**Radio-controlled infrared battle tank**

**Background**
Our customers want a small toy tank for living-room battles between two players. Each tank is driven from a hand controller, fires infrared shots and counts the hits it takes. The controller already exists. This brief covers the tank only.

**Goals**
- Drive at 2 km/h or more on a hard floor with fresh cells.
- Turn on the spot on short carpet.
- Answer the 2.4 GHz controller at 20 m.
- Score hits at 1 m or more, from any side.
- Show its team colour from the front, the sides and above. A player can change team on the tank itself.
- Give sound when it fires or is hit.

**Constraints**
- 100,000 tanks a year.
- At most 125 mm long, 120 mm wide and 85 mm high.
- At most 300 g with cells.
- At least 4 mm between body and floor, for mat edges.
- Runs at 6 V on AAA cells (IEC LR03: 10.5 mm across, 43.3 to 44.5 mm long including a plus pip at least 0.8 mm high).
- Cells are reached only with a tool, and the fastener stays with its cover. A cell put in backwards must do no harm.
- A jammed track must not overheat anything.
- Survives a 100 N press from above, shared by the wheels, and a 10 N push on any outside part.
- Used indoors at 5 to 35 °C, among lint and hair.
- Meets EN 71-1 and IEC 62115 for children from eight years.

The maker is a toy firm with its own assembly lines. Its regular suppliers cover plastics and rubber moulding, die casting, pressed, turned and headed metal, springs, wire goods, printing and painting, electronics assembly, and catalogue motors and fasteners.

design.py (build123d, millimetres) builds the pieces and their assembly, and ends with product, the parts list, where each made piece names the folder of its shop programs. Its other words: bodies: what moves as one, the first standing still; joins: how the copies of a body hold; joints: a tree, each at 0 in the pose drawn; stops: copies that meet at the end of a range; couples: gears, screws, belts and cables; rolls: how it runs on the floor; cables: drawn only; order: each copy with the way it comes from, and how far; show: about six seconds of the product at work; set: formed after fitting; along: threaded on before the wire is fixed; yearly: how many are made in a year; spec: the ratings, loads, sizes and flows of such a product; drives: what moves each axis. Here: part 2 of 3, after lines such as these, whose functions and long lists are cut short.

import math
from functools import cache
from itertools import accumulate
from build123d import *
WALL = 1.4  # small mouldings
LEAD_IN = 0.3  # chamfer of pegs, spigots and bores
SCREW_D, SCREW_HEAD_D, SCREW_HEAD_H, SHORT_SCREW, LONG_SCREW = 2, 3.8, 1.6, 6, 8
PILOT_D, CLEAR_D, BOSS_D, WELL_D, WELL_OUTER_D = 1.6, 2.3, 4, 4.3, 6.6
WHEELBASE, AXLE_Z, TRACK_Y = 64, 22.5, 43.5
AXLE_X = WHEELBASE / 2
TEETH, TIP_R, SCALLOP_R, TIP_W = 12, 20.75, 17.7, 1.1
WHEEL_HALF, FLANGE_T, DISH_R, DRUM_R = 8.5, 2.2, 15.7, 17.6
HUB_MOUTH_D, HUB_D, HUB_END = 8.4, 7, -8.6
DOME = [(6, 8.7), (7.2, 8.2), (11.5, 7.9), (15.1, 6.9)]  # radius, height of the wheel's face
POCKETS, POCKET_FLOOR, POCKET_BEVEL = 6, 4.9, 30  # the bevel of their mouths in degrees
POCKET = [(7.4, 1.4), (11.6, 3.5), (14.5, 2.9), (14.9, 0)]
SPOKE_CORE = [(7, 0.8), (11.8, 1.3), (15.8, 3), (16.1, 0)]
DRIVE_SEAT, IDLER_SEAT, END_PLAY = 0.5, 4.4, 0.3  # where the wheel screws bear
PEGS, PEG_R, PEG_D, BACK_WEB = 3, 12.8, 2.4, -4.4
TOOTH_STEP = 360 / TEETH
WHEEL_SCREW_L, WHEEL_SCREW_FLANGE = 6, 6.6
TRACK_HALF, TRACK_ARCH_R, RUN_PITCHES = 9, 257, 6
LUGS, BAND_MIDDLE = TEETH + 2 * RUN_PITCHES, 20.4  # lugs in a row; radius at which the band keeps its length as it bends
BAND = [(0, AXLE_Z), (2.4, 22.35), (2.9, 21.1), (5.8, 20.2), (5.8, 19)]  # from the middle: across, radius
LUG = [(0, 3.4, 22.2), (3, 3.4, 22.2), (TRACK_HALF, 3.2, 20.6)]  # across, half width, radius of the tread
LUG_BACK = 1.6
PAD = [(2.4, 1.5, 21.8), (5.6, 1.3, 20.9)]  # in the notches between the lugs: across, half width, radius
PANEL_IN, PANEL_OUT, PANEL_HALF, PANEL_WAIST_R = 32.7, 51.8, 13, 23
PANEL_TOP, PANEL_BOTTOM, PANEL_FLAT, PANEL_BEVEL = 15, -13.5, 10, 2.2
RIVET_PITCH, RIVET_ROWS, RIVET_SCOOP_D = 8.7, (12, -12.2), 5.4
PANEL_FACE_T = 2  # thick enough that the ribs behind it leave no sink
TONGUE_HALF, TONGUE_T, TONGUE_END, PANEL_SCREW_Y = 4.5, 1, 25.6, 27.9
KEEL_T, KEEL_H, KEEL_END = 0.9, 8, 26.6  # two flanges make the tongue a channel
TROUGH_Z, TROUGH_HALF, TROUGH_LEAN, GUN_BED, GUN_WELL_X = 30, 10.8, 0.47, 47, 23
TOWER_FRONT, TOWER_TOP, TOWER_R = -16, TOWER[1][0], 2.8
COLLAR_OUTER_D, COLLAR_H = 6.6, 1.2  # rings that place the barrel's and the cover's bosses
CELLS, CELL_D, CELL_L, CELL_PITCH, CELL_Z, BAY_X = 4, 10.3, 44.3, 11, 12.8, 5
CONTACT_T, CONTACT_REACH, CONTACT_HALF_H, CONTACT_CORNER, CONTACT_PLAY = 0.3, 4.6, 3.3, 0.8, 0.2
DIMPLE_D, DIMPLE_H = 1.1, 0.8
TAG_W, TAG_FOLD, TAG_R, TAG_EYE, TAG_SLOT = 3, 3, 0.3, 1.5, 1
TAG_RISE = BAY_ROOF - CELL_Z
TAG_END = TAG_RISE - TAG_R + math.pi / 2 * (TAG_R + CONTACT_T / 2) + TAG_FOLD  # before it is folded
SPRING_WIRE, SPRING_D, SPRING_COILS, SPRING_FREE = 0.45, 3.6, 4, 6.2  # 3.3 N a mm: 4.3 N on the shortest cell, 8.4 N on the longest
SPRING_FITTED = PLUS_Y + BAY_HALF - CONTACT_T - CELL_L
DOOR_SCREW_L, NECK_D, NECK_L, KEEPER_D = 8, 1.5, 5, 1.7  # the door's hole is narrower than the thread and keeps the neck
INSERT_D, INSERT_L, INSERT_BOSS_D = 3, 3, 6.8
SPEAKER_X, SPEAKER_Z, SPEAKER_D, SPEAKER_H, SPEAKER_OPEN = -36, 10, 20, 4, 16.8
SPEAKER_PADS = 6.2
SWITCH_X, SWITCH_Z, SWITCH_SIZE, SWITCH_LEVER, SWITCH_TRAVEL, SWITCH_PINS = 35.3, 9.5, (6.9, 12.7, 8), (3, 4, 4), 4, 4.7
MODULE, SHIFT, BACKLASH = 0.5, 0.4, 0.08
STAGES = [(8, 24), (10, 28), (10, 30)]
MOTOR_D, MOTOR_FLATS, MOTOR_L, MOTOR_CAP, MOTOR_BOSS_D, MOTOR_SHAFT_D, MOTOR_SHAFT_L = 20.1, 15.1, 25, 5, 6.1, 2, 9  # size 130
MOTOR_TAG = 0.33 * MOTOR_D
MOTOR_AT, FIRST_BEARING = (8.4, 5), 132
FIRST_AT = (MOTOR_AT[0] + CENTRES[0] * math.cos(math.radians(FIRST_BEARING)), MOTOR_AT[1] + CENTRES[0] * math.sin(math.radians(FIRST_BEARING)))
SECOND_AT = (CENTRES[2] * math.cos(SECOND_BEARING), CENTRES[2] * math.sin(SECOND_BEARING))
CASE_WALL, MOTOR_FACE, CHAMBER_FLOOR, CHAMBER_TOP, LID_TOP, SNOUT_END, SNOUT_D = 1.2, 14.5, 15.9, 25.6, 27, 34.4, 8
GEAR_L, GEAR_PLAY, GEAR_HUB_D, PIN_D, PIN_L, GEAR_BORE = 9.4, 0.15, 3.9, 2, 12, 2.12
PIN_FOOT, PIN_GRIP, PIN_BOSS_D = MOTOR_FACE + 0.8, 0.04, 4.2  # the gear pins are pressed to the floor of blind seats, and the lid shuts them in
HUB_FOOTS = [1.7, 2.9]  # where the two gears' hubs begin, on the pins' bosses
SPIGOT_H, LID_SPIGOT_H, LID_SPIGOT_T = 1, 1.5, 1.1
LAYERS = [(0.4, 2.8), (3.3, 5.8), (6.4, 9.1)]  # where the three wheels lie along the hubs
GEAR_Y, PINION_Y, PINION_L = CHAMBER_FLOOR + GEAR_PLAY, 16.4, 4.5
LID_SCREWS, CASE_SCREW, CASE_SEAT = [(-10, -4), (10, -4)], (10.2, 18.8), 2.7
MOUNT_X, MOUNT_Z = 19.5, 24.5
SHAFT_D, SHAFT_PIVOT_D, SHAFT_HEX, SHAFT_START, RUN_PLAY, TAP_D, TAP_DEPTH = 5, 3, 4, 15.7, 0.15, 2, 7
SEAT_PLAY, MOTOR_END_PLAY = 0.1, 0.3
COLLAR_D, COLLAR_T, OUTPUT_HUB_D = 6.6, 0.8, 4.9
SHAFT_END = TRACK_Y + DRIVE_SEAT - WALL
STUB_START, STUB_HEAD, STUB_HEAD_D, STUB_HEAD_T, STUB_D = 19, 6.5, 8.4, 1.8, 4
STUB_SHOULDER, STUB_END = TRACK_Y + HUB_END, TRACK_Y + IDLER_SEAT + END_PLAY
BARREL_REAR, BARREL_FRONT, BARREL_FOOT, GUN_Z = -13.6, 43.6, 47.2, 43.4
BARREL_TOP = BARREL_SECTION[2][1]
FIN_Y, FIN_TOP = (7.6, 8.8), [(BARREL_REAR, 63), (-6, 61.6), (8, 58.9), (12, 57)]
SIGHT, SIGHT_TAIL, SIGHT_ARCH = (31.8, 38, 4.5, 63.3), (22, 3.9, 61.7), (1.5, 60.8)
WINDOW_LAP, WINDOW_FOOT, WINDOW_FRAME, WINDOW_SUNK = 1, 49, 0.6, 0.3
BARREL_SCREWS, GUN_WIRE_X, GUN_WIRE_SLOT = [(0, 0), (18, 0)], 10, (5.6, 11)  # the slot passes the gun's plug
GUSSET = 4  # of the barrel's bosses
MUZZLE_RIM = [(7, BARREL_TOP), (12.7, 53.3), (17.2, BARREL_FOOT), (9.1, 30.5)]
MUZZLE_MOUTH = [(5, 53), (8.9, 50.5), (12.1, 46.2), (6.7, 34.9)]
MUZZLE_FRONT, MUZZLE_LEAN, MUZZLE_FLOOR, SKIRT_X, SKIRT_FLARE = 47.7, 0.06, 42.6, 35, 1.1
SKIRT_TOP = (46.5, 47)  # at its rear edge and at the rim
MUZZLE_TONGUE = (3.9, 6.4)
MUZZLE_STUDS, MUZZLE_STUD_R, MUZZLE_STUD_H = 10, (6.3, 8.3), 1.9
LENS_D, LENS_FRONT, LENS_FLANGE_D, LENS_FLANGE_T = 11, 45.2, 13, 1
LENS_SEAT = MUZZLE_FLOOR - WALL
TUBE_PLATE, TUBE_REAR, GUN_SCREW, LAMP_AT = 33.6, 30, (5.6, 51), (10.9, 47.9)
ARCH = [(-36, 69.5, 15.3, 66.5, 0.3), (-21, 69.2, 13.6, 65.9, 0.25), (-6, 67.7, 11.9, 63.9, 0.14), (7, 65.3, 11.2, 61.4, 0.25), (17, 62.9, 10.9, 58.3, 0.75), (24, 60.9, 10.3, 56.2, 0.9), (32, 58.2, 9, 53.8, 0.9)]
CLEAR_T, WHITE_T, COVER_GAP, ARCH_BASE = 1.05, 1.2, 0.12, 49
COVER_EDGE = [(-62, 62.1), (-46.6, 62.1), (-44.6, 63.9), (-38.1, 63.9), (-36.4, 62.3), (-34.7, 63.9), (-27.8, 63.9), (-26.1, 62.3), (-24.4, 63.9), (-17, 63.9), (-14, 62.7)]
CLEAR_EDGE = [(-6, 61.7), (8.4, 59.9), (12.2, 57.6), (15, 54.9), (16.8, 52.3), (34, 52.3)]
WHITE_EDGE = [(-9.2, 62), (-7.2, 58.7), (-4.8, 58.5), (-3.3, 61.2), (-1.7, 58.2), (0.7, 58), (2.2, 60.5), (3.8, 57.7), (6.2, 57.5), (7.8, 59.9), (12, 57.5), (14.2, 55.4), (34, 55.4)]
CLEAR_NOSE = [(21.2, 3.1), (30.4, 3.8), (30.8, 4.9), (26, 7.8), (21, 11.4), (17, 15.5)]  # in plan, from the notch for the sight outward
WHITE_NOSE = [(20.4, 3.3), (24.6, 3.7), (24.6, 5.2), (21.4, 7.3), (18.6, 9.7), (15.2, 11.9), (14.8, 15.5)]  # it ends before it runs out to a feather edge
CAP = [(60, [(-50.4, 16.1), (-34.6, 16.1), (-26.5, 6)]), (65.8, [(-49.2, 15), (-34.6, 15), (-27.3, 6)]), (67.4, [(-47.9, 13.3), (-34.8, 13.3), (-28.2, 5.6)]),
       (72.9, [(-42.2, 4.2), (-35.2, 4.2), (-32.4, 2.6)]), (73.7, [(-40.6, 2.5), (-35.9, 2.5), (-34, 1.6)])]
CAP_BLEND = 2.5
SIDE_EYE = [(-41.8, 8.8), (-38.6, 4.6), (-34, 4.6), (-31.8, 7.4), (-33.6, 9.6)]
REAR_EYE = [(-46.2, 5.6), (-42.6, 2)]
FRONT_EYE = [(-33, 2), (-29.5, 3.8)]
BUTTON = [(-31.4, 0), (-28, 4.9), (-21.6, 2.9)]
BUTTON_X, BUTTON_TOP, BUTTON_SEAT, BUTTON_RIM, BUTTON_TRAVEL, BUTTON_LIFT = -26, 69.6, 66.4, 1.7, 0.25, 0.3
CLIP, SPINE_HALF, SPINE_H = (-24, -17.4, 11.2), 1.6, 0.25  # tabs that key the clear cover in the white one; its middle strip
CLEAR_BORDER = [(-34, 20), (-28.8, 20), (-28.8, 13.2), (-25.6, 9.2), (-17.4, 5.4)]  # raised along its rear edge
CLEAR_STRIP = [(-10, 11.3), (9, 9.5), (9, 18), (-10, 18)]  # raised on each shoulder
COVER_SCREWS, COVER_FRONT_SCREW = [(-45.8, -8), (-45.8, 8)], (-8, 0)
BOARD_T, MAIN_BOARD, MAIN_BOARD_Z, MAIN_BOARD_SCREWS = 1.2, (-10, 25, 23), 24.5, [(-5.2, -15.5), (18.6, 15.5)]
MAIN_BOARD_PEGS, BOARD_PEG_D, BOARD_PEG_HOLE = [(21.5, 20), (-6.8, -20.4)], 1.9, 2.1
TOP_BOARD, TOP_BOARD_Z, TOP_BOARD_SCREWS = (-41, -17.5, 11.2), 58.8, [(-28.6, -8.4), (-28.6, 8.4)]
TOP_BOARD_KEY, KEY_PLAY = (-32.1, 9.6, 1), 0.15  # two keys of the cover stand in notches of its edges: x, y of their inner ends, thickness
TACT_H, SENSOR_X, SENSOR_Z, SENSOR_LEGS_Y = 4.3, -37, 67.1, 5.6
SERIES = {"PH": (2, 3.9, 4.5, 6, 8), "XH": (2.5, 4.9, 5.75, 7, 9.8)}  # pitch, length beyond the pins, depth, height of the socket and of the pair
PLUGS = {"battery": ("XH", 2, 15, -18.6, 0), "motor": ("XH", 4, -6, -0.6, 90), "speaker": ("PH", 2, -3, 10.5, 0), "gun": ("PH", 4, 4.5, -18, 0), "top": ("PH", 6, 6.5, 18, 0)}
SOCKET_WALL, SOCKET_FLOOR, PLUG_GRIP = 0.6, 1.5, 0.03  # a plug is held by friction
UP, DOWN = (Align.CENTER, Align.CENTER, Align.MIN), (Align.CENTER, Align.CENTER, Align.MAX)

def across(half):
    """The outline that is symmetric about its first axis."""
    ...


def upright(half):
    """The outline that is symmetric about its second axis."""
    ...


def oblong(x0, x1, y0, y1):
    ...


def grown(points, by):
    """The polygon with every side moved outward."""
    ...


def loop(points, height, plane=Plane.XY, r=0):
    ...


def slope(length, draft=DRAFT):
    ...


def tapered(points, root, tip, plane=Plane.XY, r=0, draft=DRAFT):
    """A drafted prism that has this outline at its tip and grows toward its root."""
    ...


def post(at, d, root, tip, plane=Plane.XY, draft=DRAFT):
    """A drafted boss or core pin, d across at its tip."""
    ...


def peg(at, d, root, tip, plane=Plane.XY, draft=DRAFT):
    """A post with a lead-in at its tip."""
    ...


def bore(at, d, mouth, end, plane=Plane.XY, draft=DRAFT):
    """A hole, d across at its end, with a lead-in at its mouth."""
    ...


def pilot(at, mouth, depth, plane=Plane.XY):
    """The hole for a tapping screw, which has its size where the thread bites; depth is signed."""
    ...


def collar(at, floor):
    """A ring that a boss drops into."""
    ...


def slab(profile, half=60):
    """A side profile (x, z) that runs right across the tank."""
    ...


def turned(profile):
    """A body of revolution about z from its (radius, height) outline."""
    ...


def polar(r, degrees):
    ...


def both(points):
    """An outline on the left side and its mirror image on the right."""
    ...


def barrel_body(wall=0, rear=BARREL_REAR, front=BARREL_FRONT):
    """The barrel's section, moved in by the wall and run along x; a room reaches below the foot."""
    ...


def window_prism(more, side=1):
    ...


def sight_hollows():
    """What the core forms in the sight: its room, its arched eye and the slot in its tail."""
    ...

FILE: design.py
def make_barrel():
    rear, front, half, top = SIGHT
    tail_x, tail_half, tail_top = SIGHT_TAIL
    with BuildPart() as barrel:
        add(barrel_body())
        for s in (-1, 1):  # fins that close the gap under the cover
            add(tapered(oblong(BARREL_REAR + 0.3, FIN_TOP[-1][0], s * FIN_Y[0], s * FIN_Y[1]), 54, 64, draft=1) & slab([(BARREL_REAR - 1, 50), (BARREL_REAR - 1, FIN_TOP[0][1]), *FIN_TOP, (FIN_TOP[-1][0], 50)]))
        with BuildPart() as sight:
            add(Solid.make_loft([loop(oblong(rear - 0.3, front + 0.2, -half - 0.2, half + 0.2), BARREL_TOP - 1), loop(oblong(rear, front - 0.2, -3.5, 3.5), top - 1.5), loop(oblong(rear + 0.1, front - 0.3, -2.1, 2.1), top)], ruled=True))
            fillet([e for e in sight.edges() if e.center().Z > BARREL_TOP], 0.5)
        add(Solid.make_loft([loop(oblong(tail_x - 0.5, rear + 1, -tail_half, tail_half), BARREL_TOP - 1, r=0.8), loop(oblong(tail_x, rear + 1, -2.5, 2.5), tail_top - 0.9, r=0.8), loop(oblong(tail_x + 0.4, rear + 1, -1.4, 1.4), tail_top, r=0.8)], ruled=True))
        add(barrel_body(WALL, BARREL_REAR - 1, BARREL_FRONT + 1), mode=Mode.SUBTRACT)
        add([peg(at, BOSS_D, BARREL_TOP - 1, GUN_BED) for at in BARREL_SCREWS])
        add(collar(COVER_FRONT_SCREW, BARREL_TOP))
        add([tapered(oblong(x - GUSSET, x + GUSSET, -0.5, 0.5), BARREL_TOP - 1, GUN_BED + COLLAR_H + 0.3) for x, _ in BARREL_SCREWS])
        add(tapered(oblong(TUBE_PLATE - 1.3, TUBE_PLATE - 0.1, -8.3, 8.3), BARREL_TOP - 1.2, BARREL_FOOT + 0.4))  # bulkhead that the muzzle is screwed to
        with BuildSketch(Plane.YZ.offset(TUBE_PLATE - 2)):
            with Locations(*[(s * GUN_SCREW[0], GUN_SCREW[1] - 3) for s in (-1, 1)]):
                SlotCenterToCenter(6, CLEAR_D, rotation=90)
        extrude(amount=3, mode=Mode.SUBTRACT)
        add(sight_hollows(), mode=Mode.SUBTRACT)
        add(tapered(grown(muzzle_tongue(), 0.15), 50, 60, draft=0) & Solid.make_box(20, 20, 8, Plane((front - 0.2, -10, BARREL_TOP - 7.9))), mode=Mode.SUBTRACT)
        add([window_prism(WINDOW_FRAME, s).cut(barrel_body(WINDOW_SUNK)) for s in (-1, 1)], mode=Mode.SUBTRACT)
        add([window_prism(0, s) for s in (-1, 1)], mode=Mode.SUBTRACT)
        add([pilot(at, GUN_BED, 7.5) for at in BARREL_SCREWS], mode=Mode.SUBTRACT)
        add(post(COVER_FRONT_SCREW, CLEAR_D, 54, 59, draft=0), mode=Mode.SUBTRACT)
    return barrel.part


def make_left_window():
    with BuildPart() as window:
        add(barrel_body(0.15) & window_prism(-0.08))
        add(barrel_body(WALL + 0.03) & window_prism(WINDOW_LAP))  # flange inside the barrel
        add(barrel_body(WALL + 1.1, 0, 50), mode=Mode.SUBTRACT)
        split(bisect_by=Plane.XY.offset(WINDOW_FOOT))
    return window.part


def make_right_window():
    with BuildPart() as window:
        add(make_left_window().mirror(Plane.XZ))
    return window.part


def muzzle_tongue():
    """The strip that keys the muzzle into the barrel's top."""
    return across([(SIGHT[1] + 0.4, MUZZLE_TONGUE[0]), (BARREL_FRONT + 0.5, MUZZLE_TONGUE[1])])


def hexagon(half, by, x, lean=0):
    """One of the muzzle's outlines, grown and set at x; with a lean its chin stands forward."""
    return Wire.make_polygon([(x + lean * (GUN_Z - z), y, z) for y, z in grown(upright(half), by)])


def muzzle_room(wall=WALL):
    return Solid.make_loft([hexagon(MUZZLE_RIM, -wall + 0.2, SKIRT_X - 1), hexagon(MUZZLE_RIM, -wall - 0.05, MUZZLE_FRONT - 2.9, MUZZLE_LEAN)], ruled=True)


def make_muzzle():
    start = BARREL_FRONT + 0.1
    (wide, _), chin = MUZZLE_RIM[2:]
    with BuildPart() as muzzle:
        add(Solid.make_loft([hexagon(MUZZLE_RIM, 0, start), hexagon(MUZZLE_RIM, -0.15, MUZZLE_FRONT - 1.2, MUZZLE_LEAN), hexagon(MUZZLE_RIM, -1.3, MUZZLE_FRONT, MUZZLE_LEAN)], ruled=True))
        skirt = [upright([(wide + SKIRT_FLARE, SKIRT_TOP[0]), (chin[0] + 0.7, chin[1] - 0.25)]), upright([(wide - 0.09, SKIRT_TOP[1]), chin])]
        add(Solid.make_loft([loop(points, x, Plane.YZ) for points, x in zip(skirt, (SKIRT_X, start))], ruled=True))
        add(muzzle_room(), mode=Mode.SUBTRACT)
        tongue = [oblong(-half, half, BARREL_TOP - WALL + k * 0.08, BARREL_TOP - 0.02 - k * 0.08) for k, half in zip((1, 0), MUZZLE_TONGUE)]
        add(Solid.make_loft([loop(points, x, Plane.YZ) for points, (x, _) in zip(tongue, muzzle_tongue())], ruled=True))
        add(Solid.make_loft([hexagon(MUZZLE_MOUTH, 0.9, LENS_SEAT), hexagon(MUZZLE_MOUTH, 1.2, MUZZLE_FRONT - 2, MUZZLE_LEAN)], ruled=True))
        add([post((s * GUN_SCREW[0], GUN_SCREW[1]), BOSS_D, LENS_SEAT + 0.1, TUBE_PLATE + WALL, Plane.YZ) for s in (-1, 1)])
        add(Solid.make_loft([hexagon(MUZZLE_MOUTH, -0.3, MUZZLE_FLOOR), hexagon(MUZZLE_MOUTH, 0, MUZZLE_FRONT - 1.2, MUZZLE_LEAN), hexagon(MUZZLE_MOUTH, 1.65, MUZZLE_FRONT + 0.3, MUZZLE_LEAN)], ruled=True), mode=Mode.SUBTRACT)
        brow = [upright([(3.2, 59), (2.2, BARREL_TOP + 0.05)]), upright([(7.2, 59), (3.2, BARREL_TOP - 1.9)])]
        add(Solid.make_loft([loop(points, x, Plane.YZ) for points, x in zip(brow, (start + 0.3, MUZZLE_FRONT + 0.3))], ruled=True), mode=Mode.SUBTRACT)
        for s in (-1, 1):  # a nick in each lower flank of the mouth
            add(tapered([(s * 9, 42.2), (s * 12, 40.8), (s * 11.6, 40), (s * 8.6, 41.4)], MUZZLE_FRONT + 2, MUZZLE_FRONT - 1.4, Plane.YZ, draft=3), mode=Mode.SUBTRACT)
        face = Plane((MUZZLE_FLOOR, 0, GUN_Z), x_dir=(0, 1, 0), z_dir=(1, 0, 0))
        with Locations(face), PolarLocations(0, MUZZLE_STUDS, 90 / 5):
            add(tapered(oblong(MUZZLE_STUD_R[0], MUZZLE_STUD_R[1] - 0.3, -0.95, 0.95), -0.2, MUZZLE_STUD_H, r=0.3, draft=5))
        add(post((0, GUN_Z), LENS_D + 0.15, LENS_SEAT - 1, MUZZLE_FLOOR + 0.01, Plane.YZ, 0), mode=Mode.SUBTRACT)
        add([pilot((s * GUN_SCREW[0], GUN_SCREW[1]), TUBE_PLATE + WALL, 6.2, Plane.YZ) for s in (-1, 1)], mode=Mode.SUBTRACT)
    return muzzle.part


def make_lens():
    r, high = LENS_D / 2, LENS_FRONT - LENS_SEAT
    with BuildPart() as lens:
        with BuildSketch(Plane.XZ):  # a convex eye inside two raised rings
            with BuildLine():
                Polyline((0, 1.2), (r - 1.5, 1.2), (r - 1.2, -LENS_FLANGE_T), (LENS_FLANGE_D / 2, -LENS_FLANGE_T), (LENS_FLANGE_D / 2, 0), (r, 0), (r - 0.1, high - 0.3), (r - 0.4, high),
                         (r - 1.1, high), (r - 1.4, high - 0.9), (r - 2, high - 0.9), (r - 2.2, high - 0.3), (r - 2.8, high - 0.3), (r - 3, high - 1))
                ThreePointArc((r - 3, high - 1), (1.4, high - 0.4), (0.3, high - 0.2))
                Polyline((0.3, high - 0.2), (0, high - 0.2), (0, 1.2))
            make_face()
        revolve(axis=Axis.Z)
    return lens.part


def make_led_tube():
    """Holds the infrared LED well behind the lens, backs the lens up and carries both side lamps."""
    high, back = LENS_SEAT - LENS_FLANGE_T - 0.25 - TUBE_PLATE, TUBE_REAR - TUBE_PLATE
    screws, lamps = ([(s * y, z - GUN_Z) for s in (-1, 1)] for y, z in (GUN_SCREW, LAMP_AT))
    with BuildPart() as tube:
        with BuildSketch():
            Polygon(*upright([(4.4, -6.8), (13.6, 3.3), (13.6, 5.4), (10.7, 7.7), (7.4, 10.2)]), align=None)
        extrude(amount=WALL)
        add(post((0, 0), LENS_FLANGE_D - 0.6, 0.5, high))
        add(post((0, 0), 7.5, 0.5, back))
        add(post((0, 0), LENS_FLANGE_D - 3.2, high + 0.1, WALL), mode=Mode.SUBTRACT)
        add(post((0, 0), 5.15, back - 0.1, WALL + 0.1, draft=0), mode=Mode.SUBTRACT)  # seat of a 5 mm LED
        add([post(at, 3.15, -1, 2, draft=0) for at in lamps], mode=Mode.SUBTRACT)  # seats of 3 mm LEDs
        add([post(at, CLEAR_D, -1, 2, draft=0) for at in screws], mode=Mode.SUBTRACT)
    return tube.part


# ---- Covers


@cache
def arch(wall=0, rear=ARCH[0][0]):
    """The body under the clear cover's skin, moved in by the wall; it reaches well below the covers' edges."""
    sections = []
    for k, (x, top, y, z, lean) in enumerate(ARCH):
        x, top, y, z = x if k else rear, top - wall * (1 + 0.008 * k), y - wall * (0.85 - 0.3 * lean), z - wall * 0.85
        base = ARCH_BASE - wall
        crown = Edge.make_three_point_arc((-y, z), (0, top), (y, z))
        cut = 1.5 - 0.35 * wall
        start, corner, knee, foot = crown @ (1 - cut / crown.length), Vector(y, z), Vector(y + lean * cut, z - cut), Vector(y + lean * (z - base), base)
        side = [Edge.make_bezier(start, corner, knee), Edge.make_line(knee, foot)]
        edges = [Edge.make_three_point_arc((-start.X, start.Y), (0, top), start), *side, Edge.make_line(foot, (-foot.X, base)), *[e.mirror(Plane.YZ) for e in side[::-1]]]
        sections.append(Plane.YZ.offset(x) * Wire(edges))
    return Solid.make_loft(sections)


def cap(wall=0):
    """The raised rear of the white cover, over the hit sensor."""
    rows = [(CAP[0][0] - wall, CAP[0][1], 1, 0), (*CAP[1], 1, 0.4), (*CAP[2], 0.5, 0.9), (*CAP[3], 0.4, 0.9), (*CAP[4], 0.3, 1)]
    body = Solid.make_loft([loop(grown(across(half), -wall * inward), z - wall * down, r=(2.8 if z < 70 else 1.3) - wall * inward * 0.8) for z, half, inward, down in rows], ruled=True)
    return body if wall else body.fillet(CAP_BLEND, body.edges().filter_by(Plane.XY).filter_by_position(Axis.Z, CAP[1][0] - 0.1, CAP[3][0] + 0.1))


def button_plan(more):
    return grown(across(BUTTON), more)


def below(edge):
    """All that lies under a cover's lower edge."""
    return slab([(edge[0][0], 40), *edge, (edge[-1][0], 40)])


def before(nose):
    """All that lies ahead of a cover's pointed front, with the notch for the sight's tail."""
    return tapered(across([*nose, (nose[-1][0], 25), (40, 25)]), 70, 45, draft=0)


def eyes():
    """The four openings through which the sensor looks out."""
    return [tapered(points, 76, floor, r=0.9, draft=3) for points, floor in (*[(side, 66.5) for side in both(SIDE_EYE)], (across(REAR_EYE), 66.5), (across(FRONT_EYE), BUTTON_SEAT - 0.5))]


def clips(play):
    rear, front, inner = CLIP
    return [tapered(points, 70, 62) for points in both(oblong(rear - play, front + play, inner - play, 17))]


def top_board_keys(play=0):
    x, inner, thick = TOP_BOARD_KEY
    return both(grown(oblong(x - thick / 2, x + thick / 2, inner, TOP_BOARD[2] + 0.1), play))


def make_white_cover():
    skin = CLEAR_T + COVER_GAP
    with BuildPart() as inside:  # bosses
        add([post(at, BOSS_D, 70, TOWER_TOP) for at in COVER_SCREWS])
        add([post(at, BOSS_D, 70, TOP_BOARD_Z + BOARD_T) for at in TOP_BOARD_SCREWS])
        add([tapered(points, 70, TOP_BOARD_Z, draft=0.55) for points in top_board_keys()])
        add(tapered(button_plan(BUTTON_RIM - 0.1), 73, BUTTON_SEAT) & tapered(oblong(BUTTON[0][0] + 0.4, 0, -10, 10), 74, BUTTON_SEAT - 1))  # the button's seat
    with BuildPart() as cover:
        add(arch(skin))
        add(cap())
        add(Solid.make_loft([loop(button_plan(BUTTON_RIM + 0.3), 66.6, r=2), loop(button_plan(BUTTON_RIM - 0.2), BUTTON_TOP - 0.3, r=1.6)], ruled=True))
        add(arch(skin + WHITE_T, ARCH[0][0] - 1).fuse(cap(WALL)).cut(inside.part), mode=Mode.SUBTRACT)
        add(white_trim(), mode=Mode.SUBTRACT)
        add(barrel_body(-0.15), mode=Mode.SUBTRACT)
        add(before(WHITE_NOSE), mode=Mode.SUBTRACT)
        add(peg(COVER_FRONT_SCREW, BOSS_D, 66, BARREL_TOP))
        add(tapered(button_plan(0.2), 60, 75, r=0.8, draft=0), mode=Mode.SUBTRACT)
        add(eyes() + clips(0.15), mode=Mode.SUBTRACT)
        add([pilot(at, TOWER_TOP, 5.2) for at in COVER_SCREWS], mode=Mode.SUBTRACT)
        add([pilot(at, TOP_BOARD_Z + BOARD_T, 5.8) for at in TOP_BOARD_SCREWS], mode=Mode.SUBTRACT)
        add(pilot(COVER_FRONT_SCREW, BARREL_TOP, 7.5), mode=Mode.SUBTRACT)
    return cover.part


def white_trim():
    """What lies under the white cover's edge, but for its bosses."""
    return below(COVER_EDGE + WHITE_EDGE).cut(tapered(oblong(-48, -26, -11.5, 11.5), 66, 58, draft=0))


def make_clear_cover():
    with BuildPart() as cover:
        add(arch())
        for plan in (across(CLEAR_BORDER), oblong(-25, 25, -SPINE_HALF, SPINE_HALF), *both(CLEAR_STRIP)):
            add(arch(-SPINE_H) & tapered(plan, 58, 72, draft=0.55))
        add(arch(CLEAR_T).cut(*clips(0)), mode=Mode.SUBTRACT)
        add(below(COVER_EDGE + CLEAR_EDGE), mode=Mode.SUBTRACT)
        add(barrel_body(-0.1), mode=Mode.SUBTRACT)
        add(before(CLEAR_NOSE), mode=Mode.SUBTRACT)
        add(tapered(across([(-40, 20), (-32.1, 20), (-32.1, 13.1), (-26.8, 7), (-19.5, 4.5)]), 75, 62, draft=3), mode=Mode.SUBTRACT)
    return cover.part


def make_button():
    stem_end, flange_top = TOP_BOARD_Z + BOARD_T + TACT_H, BUTTON_SEAT - BUTTON_LIFT  # it lies on the switch, clear of its seat
    with BuildPart() as button:
        add(tapered(button_plan(-0.05), flange_top - 0.1, BUTTON_TOP, r=0.7))
        fillet(button.edges().group_by(Axis.Z)[-1], 0.3)
        add(tapered(button_plan(0.9), flange_top - 1, flange_top, r=1.6, draft=0))  # flange that traps it
        add(tapered(button_plan(-1.3), flange_top - 1.1, BUTTON_TOP - 1.7, r=0.3), mode=Mode.SUBTRACT)
        add(post((BUTTON_X, 0), 2, BUTTON_TOP - 1.5, stem_end))
        with Locations((BUTTON_X, 0, BUTTON_TOP + 8.5)):
            Sphere(9, rotation=(90, 0, 0), mode=Mode.SUBTRACT)  # dish for the fingertip
    return button.part


# ---- Running gear. Wheels lie about z, which points outward from the track's middle


def flange(phase, inner, outer):
    """A flange of pointed teeth with scallops for the track's lugs between them."""
    tip = math.degrees(TIP_W / 2 / TIP_R)
    edges = []
    for a in (phase + k * TOOTH_STEP for k in range(TEETH)):
        edges.append(Edge.make_three_point_arc(polar(TIP_R - 0.3, a - tip), polar(TIP_R, a), polar(TIP_R - 0.3, a + tip)))
        edges.append(Edge.make_three_point_arc(polar(TIP_R - 0.3, a + tip), polar(SCALLOP_R, a + TOOTH_STEP / 2), polar(TIP_R - 0.3, a + TOOTH_STEP - tip)))
    return Solid.extrude(Pos(0, 0, inner) * Face(Wire(edges)), (0, 0, outer - inner))


def wheel_face(seat):
    """The outer half of a wheel, without its bore. Its pockets lie between the teeth."""
    under, mouth = WHEEL_HALF - FLANGE_T, HUB_MOUTH_D / 2
    ceiling, knee = POCKET_FLOOR - WALL, DOME[-1][1] - 0.4
    pocket = [(POCKET_FLOOR, 0), (knee, slope(knee - POCKET_FLOOR, 5)), (DOME[0][1], slope(DOME[0][1] - knee, POCKET_BEVEL))]
    with BuildPart() as wheel:
        add(flange(0, under, WHEEL_HALF))
        add(post((0, 0), 2 * DISH_R - 0.6, WHEEL_HALF + 0.1, under - 0.1, draft=8), mode=Mode.SUBTRACT)
        add(turned([(0, HUB_END), (HUB_D / 2, HUB_END), (HUB_D / 2 + 0.15, seat - WALL - 0.1), (mouth + 1.1, seat - WALL), (mouth + 1.2, ceiling), (DRUM_R - 1.35, ceiling), (DRUM_R - 1.3, 0), (DRUM_R - 0.1, 0), (DRUM_R, under + 0.1),
                    (DISH_R + 0.2, DOME[-1][1]), *DOME[::-1], (mouth + 0.3, DOME[0][1]), (mouth, DOME[0][1] - 0.3), (mouth - 0.1, seat), (0, seat)]))
        with PolarLocations(0, POCKETS, TOOTH_STEP / 2):
            add(Solid.make_loft([loop(grown(across(POCKET), more - 0.3), z, r=0.7 + more) for z, more in pocket], ruled=True), mode=Mode.SUBTRACT)
        with PolarLocations(0, POCKETS, TOOTH_STEP * 1.5):
            add(tapered(across(SPOKE_CORE), ceiling - 0.01, DOME[-1][1] - 1.2), mode=Mode.SUBTRACT)
        add([peg(polar(PEG_R, TOOTH_STEP / 2 + k * 360 / PEGS), PEG_D, ceiling + 0.1, BACK_WEB + 0.2, draft=0.55) for k in range(PEGS)])
    return wheel.part


def make_drive_wheel():
    with BuildPart() as wheel:
        add(wheel_face(DRIVE_SEAT))
        socket = [polar((SHAFT_HEX + SEAT_PLAY) / math.sqrt(3), 60 * k) for k in range(6)]
        add(tapered(socket, HUB_END - 0.1, DRIVE_SEAT - WALL, draft=0.55), mode=Mode.SUBTRACT)
        add(Pos(0, 0, HUB_END) * Solid.make_cone(SHAFT_D / 2 + LEAD_IN, SHAFT_HEX / 2, 0.8), mode=Mode.SUBTRACT)  # lead-in
        add(post((0, 0), CLEAR_D, DRIVE_SEAT - 2, DRIVE_SEAT + 1, draft=0), mode=Mode.SUBTRACT)
    return wheel.part


def make_idler_wheel():
    with BuildPart() as wheel:
        add(wheel_face(IDLER_SEAT))
        add(post((0, 0), STUB_D + RUN_PLAY, HUB_END - 0.1, IDLER_SEAT + 0.1, draft=0.55), mode=Mode.SUBTRACT)
    return wheel.part


def make_wheel_back():
    """The inner half of a wheel. Its teeth stand half a pitch on from the face's."""
    under, web_top = FLANGE_T - WHEEL_HALF, BACK_WEB + WALL
    with BuildPart() as back:
        add(flange(TOOTH_STEP / 2, -WHEEL_HALF, under))
        add(post((0, 0), 2 * DRUM_R - 0.2, under - 0.1, 0, draft=0.9))
        add(peg((0, 0), 2 * DRUM_R - 2.9, -0.1, 1.2, draft=0))  # spigot in the face's drum
        add(post((0, 0), 2 * DRUM_R - 5.1, 1.3, web_top), mode=Mode.SUBTRACT)
        add(post((0, 0), 2 * DISH_R, -WHEEL_HALF - 0.1, BACK_WEB, draft=3), mode=Mode.SUBTRACT)
        add(bore((0, 0), HUB_D + 0.35, web_top, BACK_WEB - 1, draft=0), mode=Mode.SUBTRACT)
        for at in (polar(PEG_R, TOOTH_STEP / 2 + k * 360 / PEGS) for k in range(PEGS)):
            add(post(at, PEG_D + 2.4, BACK_WEB + 0.1, BACK_WEB - 0.5, draft=8))
            add(bore(at, PEG_D + 0.25, web_top, BACK_WEB - 1, draft=0), mode=Mode.SUBTRACT)
    return back.part


def track_line(r, z=0):
    """The loop at radius r about both wheels: straight below, arched above."""
    bend = math.degrees(math.asin(AXLE_X / TRACK_ARCH_R))
    x, y = polar(r, 90 - bend)
    crest = TRACK_ARCH_R * (1 - math.cos(math.radians(bend))) + r
    ends = [Edge.make_three_point_arc((s * AXLE_X, -r, z), (s * (AXLE_X + r), 0, z), (s * (AXLE_X + x), y, z)) for s in (1, -1)]
    return Wire([Edge.make_line((-AXLE_X, -r, z), (AXLE_X, -r, z)), ends[0], Edge.make_three_point_arc((AXLE_X + x, y, z), (0, crest, z), (-AXLE_X - x, y, z)), ends[1]])


def lug_place(pitches):
    """Where a lug stands, so many pitches on from the foot of the front wheel; its x points out of the loop."""
    half = TEETH / 2 + RUN_PITCHES
    way, on = (1, pitches) if pitches < half else (-1, pitches - half)
    if on < TEETH / 2:
        return Pos(way * AXLE_X, 0) * Rot(0, 0, -90 * way + on * TOOTH_STEP)
    along = 2 * (on - TEETH / 2) / RUN_PITCHES - 1
    if way < 0:
        return Pos(along * AXLE_X, 0) * Rot(0, 0, -90)
    drop, span = math.sqrt(TRACK_ARCH_R**2 - AXLE_X**2), math.degrees(math.asin(AXLE_X / (TRACK_ARCH_R + SCALLOP_R)))
    return Pos(0, -drop) * Rot(0, 0, 90 + along * span) * Pos(TRACK_ARCH_R, 0)

def lug(side):
    sections = []
    for z, half, tread in LUG:
        a, b = [(SCALLOP_R + LUG_BACK, s * half, side * z) for s in (-1, 1)]
        c, d = [(tread, s * (half - 0.25), side * z) for s in (1, -1)]
        sections.append(Wire([Edge.make_three_point_arc(a, (SCALLOP_R, 0, side * z), b), Edge.make_line(b, c), Edge.make_line(c, d), Edge.make_line(d, a)]))
    return Solid.make_loft(sections, ruled=True)


def pad(side):
    return Solid.make_loft([loop(oblong(BAND[-1][1] + 0.6, tread, -half, half), side * z) for z, half, tread in PAD], ruled=True)


def track_on(line, place):
    """The band along a line, with two staggered rows of lugs and a pad in each notch."""
    with BuildPart() as track:
        with BuildSketch(Plane.YZ):
            Polygon(*[((line @ 0).Y + BAND[-1][1] - r, z) for r, z in across([(r, z) for z, r in BAND])], align=None)
        sweep(path=line, is_frenet=False)
        for side, start in ((1, 0.5), (-1, 0)):
            shapes = [(lug(side), start), (pad(side), 0.5 - start)]
            add([place(on + k) * shape for shape, on in shapes for k in range(LUGS)])
    return track.part


def track_ring():
    """The track as it is moulded: a round ring, which has no home position on its wheels."""
    out = track_line(BAND_MIDDLE).length / (2 * math.pi) - BAND_MIDDLE
    circle = Wire([Edge.make_circle(BAND[-1][1] + out, Plane((0, 0, 0), x_dir=(0, -1, 0), z_dir=(0, 0, 1)))])
    return track_on(circle, lambda pitches: Rot(0, 0, pitches * 360 / LUGS - 90) * Pos(out, 0))


def make_track():
    """The same ring, bent round its wheels."""
    return track_on(track_line(BAND[-1][1]), lug_place)


def panel_body(wall=0):
    """The side panel's box, waisted between the wheels and bevelled above and below; z points outward."""
    depth = PANEL_OUT - PANEL_IN
    box = tapered(oblong(wall - PANEL_HALF, PANEL_HALF - wall, PANEL_BOTTOM + wall, PANEL_TOP - wall), -wall, depth + 1, r=1.6 - 0.8 * wall)
    waists = [post((s * AXLE_X, 0), 2 * (PANEL_WAIST_R + wall) - 0.5, depth + 2, -wall - 1) for s in (-1, 1)]
    face, flat = depth - wall * PANEL_FACE_T / WALL, PANEL_FLAT - wall
    profile = [(PANEL_BOTTOM - 1, -5), (PANEL_TOP + 1, -5), (PANEL_TOP + 1, face - PANEL_BEVEL * 1.2), (flat, face), (-flat, face), (PANEL_BOTTOM - 1, face - PANEL_BEVEL)]
    return (box & Solid.extrude(Face(loop(profile, -20, Plane.YZ)), (40, 0, 0))).cut(*waists)


def make_side_panel():
    depth, end = PANEL_OUT - PANEL_IN, TONGUE_END - PANEL_IN
    rivets = [(k * RIVET_PITCH, y) for k in (-1, 0, 1) for y in RIVET_ROWS]
    with BuildPart() as panel:
        add(panel_body())
        add(panel_body(WALL), mode=Mode.SUBTRACT)
        for x, y in rivets:  # mock rivets, sunk in the bevels
            add(Pos(x, y + math.copysign(0.3, y), depth - 1.3) * Solid.make_cone(RIVET_SCOOP_D / 2 - 1, RIVET_SCOOP_D / 2 + 0.3, 1.5), mode=Mode.SUBTRACT)
            add(Pos(x, y, depth - 1.4) * Solid.make_cone(1.2, 0.5, 0.8))
        add(tapered(oblong(-8.4, 8.4, 0.05 - TONGUE_T, -0.05), depth - 1, 0.5, draft=0.55))  # web
        add(tapered(oblong(-TONGUE_HALF, TONGUE_HALF, 0.03 - TONGUE_T, -0.03), depth - 1, end, draft=0.55))  # tongue that is screwed down in the hull
        for s in (-1, 1):
            add(tapered(oblong(s * (TONGUE_HALF - KEEL_T - 0.05), s * (TONGUE_HALF - 0.05), -KEEL_H, -0.5), depth - 1, KEEL_END - PANEL_IN, draft=0.55))
        add(post((0, PANEL_SCREW_Y - PANEL_IN), CLEAR_D, -2, 3, Plane.XZ, 0), mode=Mode.SUBTRACT)
    return panel.part


# ---- Gearbox


def tip_radius(teeth):
    return MODULE * (teeth / 2 + (0.8 + SHIFT if teeth < 17 else 1 - SHIFT))


def gear(teeth, start, end, phase=0):
    """Involute teeth of 20 degrees; pinions are shifted outward and their wheels inward by as much."""
    shift, angle = SHIFT if teeth < 17 else -SHIFT, math.radians(20)
    pitch = MODULE * teeth / 2
    base, root, tip = pitch * math.cos(angle), pitch + MODULE * (shift - 1.2), tip_radius(teeth)

    def half(r):
        at = math.acos(min(base / r, 1))
        thick = MODULE * (math.pi / 2 + 2 * shift * math.tan(angle)) - BACKLASH / 2
        return math.degrees(thick / 2 / pitch + math.tan(angle) - angle - math.tan(at) + at)

    foot, step, edges = max(base, root + 0.05), 360 / teeth, []
    for a in (phase + k * step for k in range(teeth)):
        rise, fall = ([polar(r, a + s * half(r)) for r in (root, foot, (foot + tip) / 2, tip)] for s in (-1, 1))
        edges += [Edge.make_line(*rise[:2]), Edge.make_three_point_arc(*rise[1:]), Edge.make_line(rise[3], fall[3]), Edge.make_three_point_arc(*fall[:0:-1]), Edge.make_line(fall[1], fall[0]),
                  Edge.make_line(fall[0], polar(root, a + step - half(root)))]
    return Solid.extrude(Pos(0, 0, start) * Face(Wire(edges)), (0, 0, end - start))


def mesh_phases(stage):
    """Turns of a stage's pinion and wheel that put a tooth into a gap on their line of centres."""
    (x0, y0), (x1, y1) = [MOTOR_AT, FIRST_AT, SECOND_AT, (0, 0)][stage : stage + 2]
    line = math.degrees(math.atan2(y1 - y0, x1 - x0))
    return line, line + 180 + 180 / STAGES[stage][1]


def make_pinion():
    with BuildPart() as pinion:
        add(gear(STAGES[0][0], 0, PINION_L, mesh_phases(0)[0]))
        Cylinder(MOTOR_SHAFT_D / 2 - 0.02, 3 * PINION_L, mode=Mode.SUBTRACT)  # pressed on the motor's knurled shaft
    return pinion.part


def compound_gear(stage):
    """The wheel of one stage with the pinion of the next, on a hub that runs between its pin's boss and the lid."""
    (start, end), (_, pinion_end) = LAYERS[stage : stage + 2]
    foot = HUB_FOOTS[stage]
    with BuildPart() as wheel:
        add(gear(STAGES[stage][1], start, end, mesh_phases(stage)[1]))
        add(gear(STAGES[stage + 1][0], end, pinion_end + 0.1, mesh_phases(stage + 1)[0]))
        add(post((0, 0), GEAR_HUB_D, end, GEAR_L))
        if foot > start:  # the boss reaches into the wheel
            add(post((0, 0), PIN_BOSS_D + 0.5, start - 0.1, foot, draft=3), mode=Mode.SUBTRACT)
        else:
            add(post((0, 0), GEAR_HUB_D, end, foot))
        add(bore((0, 0), GEAR_BORE, foot, GEAR_L + 1, draft=0), mode=Mode.SUBTRACT)
    return wheel.part


def make_first_gear():
    return compound_gear(0)


def make_second_gear():
    return compound_gear(1)


def make_output_gear():
    start, end = LAYERS[2]
    with BuildPart() as wheel:
        add(gear(STAGES[2][1], start, end, mesh_phases(2)[1]))
        add(post((0, 0), OUTPUT_HUB_D, start, LAYERS[1][0] + 0.1))
        add(post((0, 0), COLLAR_D + 0.3, GEAR_L, GEAR_L - COLLAR_T, draft=0), mode=Mode.SUBTRACT)
        Cylinder(SHAFT_PIVOT_D / 2 - 0.03, 3 * GEAR_L, mode=Mode.SUBTRACT)  # pressed on the shaft's knurl
    return wheel.part


def chamber(more, z):
    """The outline that wraps the three wheels and the pinion."""
    circles = [(Vector(*at), r + more) for at, r in (((0, 0), tip_radius(STAGES[2][1])), (MOTOR_AT, MOTOR_BOSS_D / 2), (FIRST_AT, tip_radius(STAGES[0][1])), (SECOND_AT, tip_radius(STAGES[1][1])))]
    normals = []
    for (a, ra), (b, rb) in zip(circles, [*circles[1:], circles[0]]):
        normals.append(math.degrees(math.atan2((b - a).Y, (b - a).X) - math.acos((ra - rb) / (b - a).length)))
    edges = []
    for k, (centre, r) in enumerate(circles):
        start, sweep_angle = normals[k - 1], (normals[k] - normals[k - 1]) % 360
        following, following_r = circles[(k + 1) % 4]
        points = [centre + Vector(*polar(r, start + sweep_angle * t)) for t in (0, 0.5, 1)]
        edges += [Edge.make_three_point_arc(*points), Edge.make_line(points[2], following + Vector(*polar(following_r, normals[k])))]
    return Pos(0, 0, z) * Wire(edges)


def can(more, z, x=0, y=0):
    """The outline of a 130 motor, flats toward x."""
    r, flat = MOTOR_D / 2 + more, MOTOR_FLATS / 2 + more
    h = math.sqrt(r * r - flat * flat)
    edges = [Edge.make_line((s * flat, -h), (s * flat, h)) for s in (-1, 1)] + [Edge.make_three_point_arc((-flat, s * h), (0, s * r), (flat, s * h)) for s in (-1, 1)]
    return Pos(x, y, z) * Wire(edges)


def make_gear_case():
    """One half of the gearbox: it seats its own motor's face and the other motor's tail, and carries its train outside."""
    mx, my = MOTOR_AT
    sx, sy = CASE_SCREW
    tail = MOTOR_L - MOTOR_FACE + MOTOR_END_PLAY
    with BuildPart() as case:
        add([Solid.make_loft([can(CASE_WALL + more, z, s * mx, my) for more, z in ((0, 0), (0.16, MOTOR_FACE), (-0.4, CHAMBER_FLOOR))], ruled=True) for s in (-1, 1)])
        add(Solid.make_loft([chamber(CASE_WALL + 0.55, MOTOR_FACE), chamber(CASE_WALL + 0.4, CHAMBER_TOP)], ruled=True))
        add([post(at, BOSS_D, MOTOR_FACE, CHAMBER_TOP) for at in LID_SCREWS])
        add([post((sx, sy), WELL_OUTER_D, MOTOR_FACE, 0, draft=0.55), peg((-sx, sy), BOSS_D, MOTOR_FACE, -SPIGOT_H, draft=0.55)])  # each half's boss enters the other's
        add(tapered(oblong(-sx - 0.7, -sx + 0.7, my + MOTOR_D / 2, sy), MOTOR_FACE, 0))
        for s in (-1, 1):  # half forks: one screw holds both halves down at each end
            add(tapered(oblong(s * (mx + MOTOR_FLATS / 2 + 0.5), s * (MOUNT_X + 1), MOUNT_Z - AXLE_Z + 0.02, MOUNT_Z - AXLE_Z + WALL - 0.02), MOTOR_FACE, 0, draft=0.55))
            add(tapered(oblong(s * (MOUNT_X - CLEAR_D / 2), s * (MOUNT_X + 3), 0, 6), -0.1, CLEAR_D / 2), mode=Mode.SUBTRACT)
        add([Solid.make_loft([can(more, z, s * mx, my) for more, z in ((0.24 + LEAD_IN, -0.1), (0.24, 2 * LEAD_IN), (0.1, MOTOR_FACE))], ruled=True) for s in (-1, 1)], mode=Mode.SUBTRACT)
        add([tapered(oblong(-mx + s * 4.6, -mx + s * 7.9, my - 0.6, my + 0.6), MOTOR_FACE + 0.1, tail) for s in (-1, 1)])  # stops behind the other motor
        add(tapered(oblong(-mx + 1.6, -mx + 4.6, my + 7, my + 13), -0.1, MOTOR_FACE - 0.5), mode=Mode.SUBTRACT)  # way out for its leads
        add(Solid.make_loft([chamber(0.4, CHAMBER_FLOOR), chamber(0.52, CHAMBER_TOP + 0.1)], ruled=True), mode=Mode.SUBTRACT)
        add(post((0, 0), SHAFT_PIVOT_D + 2.2, CHAMBER_FLOOR - 0.1, GEAR_Y + LAYERS[0][1]))
        add(bore((0, 0), SHAFT_PIVOT_D + RUN_PLAY, GEAR_Y + LAYERS[0][1], SHAFT_START - 0.15, draft=0.55), mode=Mode.SUBTRACT)
        add(post(MOTOR_AT, MOTOR_BOSS_D + 0.12, MOTOR_FACE - 1, CHAMBER_FLOOR + 0.01, draft=0), mode=Mode.SUBTRACT)
        for at, foot in zip((FIRST_AT, SECOND_AT), HUB_FOOTS):
            add(post(at, PIN_BOSS_D, CHAMBER_FLOOR - 0.1, CHAMBER_FLOOR + foot))
            add(bore(at, PIN_D - PIN_GRIP, CHAMBER_FLOOR + foot, PIN_FOOT, draft=0), mode=Mode.SUBTRACT)
        add([pilot(at, CHAMBER_TOP, -9.7) for at in LID_SCREWS], mode=Mode.SUBTRACT)
        add([pilot((-sx, sy), -SPIGOT_H, 7.5), pilot((-sx, sy), MOTOR_FACE, -6.5), post((sx, sy), WELL_D - 0.2, CHAMBER_FLOOR + 1, CASE_SEAT, draft=0.55)], mode=Mode.SUBTRACT)
        add([bore((sx, sy), BOSS_D + 0.15, 0, SPIGOT_H), post((sx, sy), CLEAR_D, 0, CASE_SEAT + 1, draft=0)], mode=Mode.SUBTRACT)
    return case.part


def make_gear_lid():
    pin_top = PIN_FOOT + PIN_L
    foot = CHAMBER_TOP - LID_SPIGOT_H
    with BuildPart() as lid:
        add(Solid.make_loft([chamber(more, z) for more, z in ((0.44 - LEAD_IN, foot), (0.44, foot + LEAD_IN), (0.46, CHAMBER_TOP))], ruled=True))  # spigot in the chamber
        add(Solid.make_loft([chamber(more - LID_SPIGOT_T, z) for more, z in ((0.46, foot), (0.44, CHAMBER_TOP))], ruled=True), mode=Mode.SUBTRACT)
        add(post((0, 0), 2 * tip_radius(STAGES[2][1]) + 3, foot - 0.1, CHAMBER_TOP), mode=Mode.SUBTRACT)  # it stops short of the output gear
        add(Solid.extrude(Face(chamber(CASE_WALL + 0.4, CHAMBER_TOP)), (0, 0, LID_TOP - CHAMBER_TOP)))
        add([post(at, BOSS_D + 0.6, CHAMBER_TOP, LID_TOP, draft=0) for at in LID_SCREWS])
        add([post(at, PIN_BOSS_D, LID_TOP - 0.1, pin_top + 1.2, draft=5) for at in (FIRST_AT, SECOND_AT)])
        add(post((0, 0), SNOUT_D - 0.12, LID_TOP - 0.1, SNOUT_END, draft=0.55))  # the shaft's outer bearing, trapped in the hull's seam
        add(bore((0, 0), SHAFT_D + RUN_PLAY, CHAMBER_TOP, SNOUT_END + 0.1, draft=0.55), mode=Mode.SUBTRACT)
        add([bore(at, PIN_D + 0.05, CHAMBER_TOP, pin_top + 0.2, draft=0) for at in (FIRST_AT, SECOND_AT)], mode=Mode.SUBTRACT)
        add([post(at, CLEAR_D, CHAMBER_TOP - 1, LID_TOP + 1, draft=0) for at in LID_SCREWS], mode=Mode.SUBTRACT)
    return lid.part


def make_drive_shaft():
    """Its pivot is knurled under the output gear, its collar keeps it in behind the lid, and its hexagon drives the wheel."""
    shoulder, pivot, r = GEAR_Y + GEAR_L, SHAFT_PIVOT_D / 2, SHAFT_D / 2
    with BuildPart() as shaft:
        add(turned([(0, SHAFT_START), (pivot - 0.3, SHAFT_START), (pivot, SHAFT_START + 0.3), (pivot, shoulder - COLLAR_T), (COLLAR_D / 2, shoulder - COLLAR_T), (COLLAR_D / 2, shoulder), (r, shoulder),
                    (r, SHAFT_END - 0.8), (r - 0.8, SHAFT_END), (0, SHAFT_END)]))
        with BuildSketch(Plane.XY.offset(STUB_SHOULDER - 0.2)):
            Circle(SHAFT_D)
            RegularPolygon(SHAFT_HEX / 2, 6, major_radius=False, mode=Mode.SUBTRACT)
        extrude(amount=SHAFT_END, mode=Mode.SUBTRACT)
        add(tapped_end(SHAFT_END), mode=Mode.SUBTRACT)
    return shaft.part


def tapped_end(end):
    """M2, for a wheel screw."""
    core = (TAP_D - 0.4) / 2
    return turned([(0, end + 1), (TAP_D / 2, end + 1), (TAP_D / 2, end - TAP_DEPTH), (core, end - TAP_DEPTH), (core, end - TAP_DEPTH - 1), (0, end - TAP_DEPTH - 1.48)])


def make_idler_stub():
    neck, r, journal = STUB_START + STUB_HEAD_T, SHAFT_D / 2, STUB_D / 2
    with BuildPart() as stub:
        add(turned([(0, neck), (r, neck), (r, STUB_SHOULDER - 0.1), (journal, STUB_SHOULDER - 0.1), (journal, STUB_END - 0.3), (journal - 0.3, STUB_END), (0, STUB_END)]))
        with BuildSketch(Plane.XY.offset(STUB_START)):
            Rectangle(STUB_HEAD, STUB_HEAD)  # square, so that it can't turn in its seat
            Circle(STUB_HEAD_D / 2, mode=Mode.INTERSECT)
        extrude(amount=STUB_HEAD_T)
        add(tapped_end(STUB_END), mode=Mode.SUBTRACT)
    return stub.part


# ---- Contacts and boards


def dimples(cells):
    return [((k - (cells - 1) / 2) * CELL_PITCH, 0) for k in range(cells)]


def contact_outline(cells):
    """Its corners: x, y, radius."""
    half = dimples(cells)[-1][0] + CONTACT_REACH
    right = [(half, -CONTACT_HALF_H, CONTACT_CORNER), (half, CONTACT_HALF_H, CONTACT_CORNER), (TAG_W / 2, CONTACT_HALF_H, CONTACT_PLAY), (TAG_W / 2, TAG_END, CONTACT_CORNER)]
    return [*right, *[(-x, y, r) for x, y, r in reversed(right)]]


def contact_blank(cells):
    """A plate with a dimple for each cell, and a tag with an eye for a lead; y is up, and z points into the bay."""
    with BuildPart() as plate:
        with BuildSketch() as flat:
            Polygon(*[(x, y) for x, y, _ in contact_outline(cells)], align=None)
            for x, y, r in contact_outline(cells):
                fillet(flat.vertices().sort_by_distance((x, y, 0))[0], r)
            with Locations((0, TAG_END - TAG_W / 2)):
                Circle(TAG_EYE / 2, mode=Mode.SUBTRACT)
        extrude(amount=CONTACT_T)
        for z, mode in ((CONTACT_T, Mode.ADD), (0, Mode.SUBTRACT)):
            with Locations(*[(*at, z) for at in dimples(cells)]):
                Cone(DIMPLE_D / 2 + DIMPLE_H, DIMPLE_D / 2, DIMPLE_H, align=UP, mode=mode)
    return plate.part


def contact(cells):
    """The plate as it is fitted, with its tag folded over the bay's roof."""
    blank, knee = contact_blank(cells), TAG_RISE - TAG_R
    hinge = Axis((0, knee, CONTACT_T + TAG_R), (1, 0, 0))
    tip = Pos(0, knee + TAG_FOLD - TAG_END) * blank.split(Plane.ZX.offset(TAG_END - TAG_FOLD))
    with BuildPart() as plate:
        add(blank)
        split(bisect_by=Plane.ZX.offset(knee), keep=Keep.BOTTOM)
        revolve(plate.faces().sort_by(Axis.Y)[-1], hinge, 90)
        add(tip.rotate(hinge, 90))
    return plate.part


def make_bridge_contact():
    return contact(2)


def make_end_contact():
    return contact(1)


def make_battery_spring():
    with BuildPart() as spring:
        with BuildSketch():
            Circle(SPRING_D / 2)
            Circle(SPRING_D / 2 - SPRING_WIRE, mode=Mode.SUBTRACT)
        extrude(amount=SPRING_FITTED)
    return spring.part


def board(size, screws, pegs=(), notches=()):
    rear, front, half = size
    with BuildPart() as laminate:
        with BuildSketch():
            with Locations(((rear + front) / 2, 0)):
                RectangleRounded(front - rear, 2 * half, 1.5)
            for at, d in (*[(at, 2.2) for at in screws], *[(at, BOARD_PEG_HOLE) for at in pegs]):
                with Locations(at):
                    Circle(d / 2, mode=Mode.SUBTRACT)
            for points in notches:
                add(Face(loop(points, 0)), mode=Mode.SUBTRACT)
        extrude(amount=BOARD_T)
    return laminate.part


def make_main_board():
    return board(MAIN_BOARD, MAIN_BOARD_SCREWS, pegs=MAIN_BOARD_PEGS)


def make_top_board():
    return board(TOP_BOARD, TOP_BOARD_SCREWS, notches=top_board_keys(KEY_PLAY))


# ---- Bought parts


def cross_recess(top):
    with BuildPart() as recess:
        with Locations((0, 0, top)), PolarLocations(0, 2, angular_range=180):
            Box(2, 0.5, 2)
    return recess.part


def tapping_screw(length):
    r, head = SCREW_D / 2, SCREW_HEAD_D / 2
    with BuildPart() as screw:
        add(turned([(0, -length), (0.2, -length), (r, 1.6 - length), (r, 0), (head, 0), (head, 0.9), (head - 0.6, SCREW_HEAD_H), (0, SCREW_HEAD_H)]))
        add(cross_recess(SCREW_HEAD_H), mode=Mode.SUBTRACT)
    return screw.part


def make_short_screw():
    return tapping_screw(SHORT_SCREW)


def make_long_screw():
    return tapping_screw(LONG_SCREW)


def make_wheel_screw():
    r, rim = TAP_D / 2, WHEEL_SCREW_FLANGE / 2
    with BuildPart() as screw:
        add(turned([(0, -WHEEL_SCREW_L), (r - 0.25, -WHEEL_SCREW_L), (r, 0.25 - WHEEL_SCREW_L), (r, 0), (rim, 0), (rim, 0.5), (2.1, 0.6), (1.9, 1.4), (1.2, 1.9), (0, 1.9)]))
        add(cross_recess(1.9), mode=Mode.SUBTRACT)
    return screw.part


def make_door_screw():
    r, neck, head = TAP_D / 2, NECK_D / 2, SCREW_HEAD_D / 2
    with BuildPart() as screw:
        add(turned([(0, -DOOR_SCREW_L), (r - 0.25, -DOOR_SCREW_L), (r, 0.25 - DOOR_SCREW_L), (r, -NECK_L), (neck, -NECK_L), (neck, 0), (head, 0), (head, 0.9), (head - 0.6, SCREW_HEAD_H), (0, SCREW_HEAD_H)]))
        add(cross_recess(SCREW_HEAD_H), mode=Mode.SUBTRACT)
    return screw.part


def make_door_insert():
    with BuildPart() as insert:
        Cylinder(INSERT_D / 2, INSERT_L, align=DOWN)
        Cylinder(TAP_D / 2, INSERT_L, align=DOWN, mode=Mode.SUBTRACT)
    return insert.part


def make_gear_pin():
    with BuildPart() as pin:
        Cylinder(PIN_D / 2, PIN_L, align=UP)
        chamfer(pin.edges().filter_by(GeomType.CIRCLE), 0.2)
    return pin.part


def make_motor():
    with BuildPart() as motor:
        add(Solid.extrude(Face(can(0, 0)), (0, 0, MOTOR_CAP - MOTOR_L)), rotation=(0, 0, 90))
        fillet(motor.faces().sort_by(Axis.Z)[-1].edges(), 0.9)
        add(Solid.extrude(Face(can(-0.5, -MOTOR_L)), (0, 0, MOTOR_CAP)), rotation=(0, 0, 90))  # end cap
        Cylinder(MOTOR_BOSS_D / 2, 1.6, align=UP)
        Cylinder(MOTOR_SHAFT_D / 2 + 0.02, 5.2, mode=Mode.SUBTRACT)
        with Locations((0, 0, -MOTOR_L)):
            Cylinder(MOTOR_BOSS_D / 2, 1.5, align=DOWN)  # rear bearing
            with Locations((-MOTOR_TAG, 0), (MOTOR_TAG, 0)):
                Box(0.4, 2, 3, align=DOWN)  # solder tags
    return motor.part


def make_motor_shaft():
    with BuildPart() as shaft:
        with Locations((0, 0, -2.5)):
            Cylinder(MOTOR_SHAFT_D / 2, MOTOR_SHAFT_L + 2.5, align=UP)
        chamfer(shaft.edges().group_by(Axis.Z)[-1], 0.2)
    return shaft.part


def make_capacitor():
    """Lies behind a motor's rear bearing, a lead on each tag."""
    with BuildPart() as capacitor:
        Cylinder(2, 1.6)
        fillet(capacitor.edges().filter_by(GeomType.CIRCLE), 0.6)
        Cylinder(0.25, 2 * MOTOR_TAG - 0.4, rotation=(90, 0, 0))
    return capacitor.part


def make_cell():
    r, can_l = CELL_D / 2, CELL_L - 1.2
    with BuildPart() as cell:
        add(turned([(0, 0), (r - 0.4, 0), (r, 0.5), (r, can_l - 0.5), (r - 0.4, can_l), (1.85, can_l), (1.85, CELL_L), (0, CELL_L)]))
    return cell.part


def make_speaker():
    r = SPEAKER_D / 2
    with BuildPart() as speaker:  # it sounds toward -z
        add(turned([(0, 0.6), (3.6, 1.3), (SPEAKER_OPEN / 2, 0.3), (SPEAKER_OPEN / 2, 0), (r, 0), (r, 1), (8.1, 1), (7.7, 2.5), (5, 2.5), (5, SPEAKER_H), (0, SPEAKER_H)]))
        with Locations((-SPEAKER_PADS, 0, 2.5)):
            Box(1.7, 3.8, 0.7, align=UP)  # solder pads
    return speaker.part


def make_switch_body():
    wide, long, high = SWITCH_SIZE
    with BuildPart() as body:  # the lever points down, the pins up
        Box(wide, long, high, align=UP)
        Box(SWITCH_LEVER[0] + 0.2, SWITCH_LEVER[1] + SWITCH_TRAVEL + 0.1, 2, mode=Mode.SUBTRACT)
        with Locations(*[(0, k * SWITCH_PINS, high) for k in (-1, 0, 1)]):
            Box(0.4, 1.2, 3.2, align=UP)
    return body.part


def make_switch_lever():
    with BuildPart() as lever:
        with Locations((0, -SWITCH_TRAVEL / 2, 0.95)):
            Box(SWITCH_LEVER[0], SWITCH_LEVER[1], SWITCH_LEVER[2] + 0.95, align=DOWN)
    return lever.part


def make_tact_body():
    with BuildPart() as body:
        Box(6, 6, 3.5, align=UP)
        with Locations((0, 0, 3.5)):
            Cylinder(1.85, 2 * (0.8 + BUTTON_TRAVEL), mode=Mode.SUBTRACT)
        with GridLocations(7.5, 4.5, 2, 2):
            Box(1.5, 0.7, 0.3, align=UP)  # terminals
    return body.part


def make_tact_plunger():
    with BuildPart() as plunger:
        with Locations((0, 0, TACT_H)):
            Cylinder(1.75, TACT_H - 2.7, align=DOWN)
        chamfer(plunger.edges().group_by(Axis.Z)[-1], 0.15)
    return plunger.part


def led(d, high):
    with BuildPart() as lamp:
        Cylinder(d / 2 + 0.4, 1, align=UP)
        Cylinder(d / 2, high, align=UP)
        fillet(lamp.edges().group_by(Axis.Z)[-1], d / 2 - 0.15)
        with GridLocations(2.54, 0, 2, 1):
            Box(0.5, 0.5, 4, align=DOWN)
    return lamp.part


def make_infrared_led():
    return led(5, 8.6)


def make_side_lamp():
    return led(3, 5.2)


def make_hit_sensor():
    """A Minicast body, 5 x 6.95 x 4.8; its legs are bent down, so that it looks up under the cap."""
    back = SENSOR_Z - TOP_BOARD_Z - BOARD_T
    with BuildPart() as sensor:
        with Locations((0, 0.95, back)):
            Box(5, 6.95, 2.8, align=UP)
        with Locations((0, 0, back + 2.79)):
            Sphere(2, arc_size1=0, align=UP)
        with Locations((0, SENSOR_LEGS_Y, 0)), GridLocations(2.54, 0, 3, 1):
            Box(0.5, 0.35, back + 1.2, align=UP)
            Cone(0.7, 0.35, 0.5, align=UP)  # solder
        with Locations((0, SENSOR_LEGS_Y, back + 1.2)), GridLocations(2.54, 0, 3, 1):
            Box(0.5, 1.5, 0.35, align=(Align.CENTER, Align.MAX, Align.MAX))
    return sensor.part


def housing(name):
    """Length and depth of a JST socket, its height, and the height of the pair."""
    series, pins = PLUGS[name][:2]
    pitch, ends, *sizes = SERIES[series]
    return pitch * (pins - 1) + ends, *sizes


def make_socket(name):
    long, deep, high, _ = housing(name)
    with BuildPart() as socket:
        Box(long, deep, high, align=UP)
        with Locations((0, 0, SOCKET_FLOOR)):
            Box(long - 2 * SOCKET_WALL, deep - 2 * SOCKET_WALL, high, align=UP, mode=Mode.SUBTRACT)
        with Locations((0, deep / 2, high / 2)):
            Box(1, 4 * SOCKET_WALL, high, align=UP, mode=Mode.SUBTRACT)  # keyway
    return socket.part
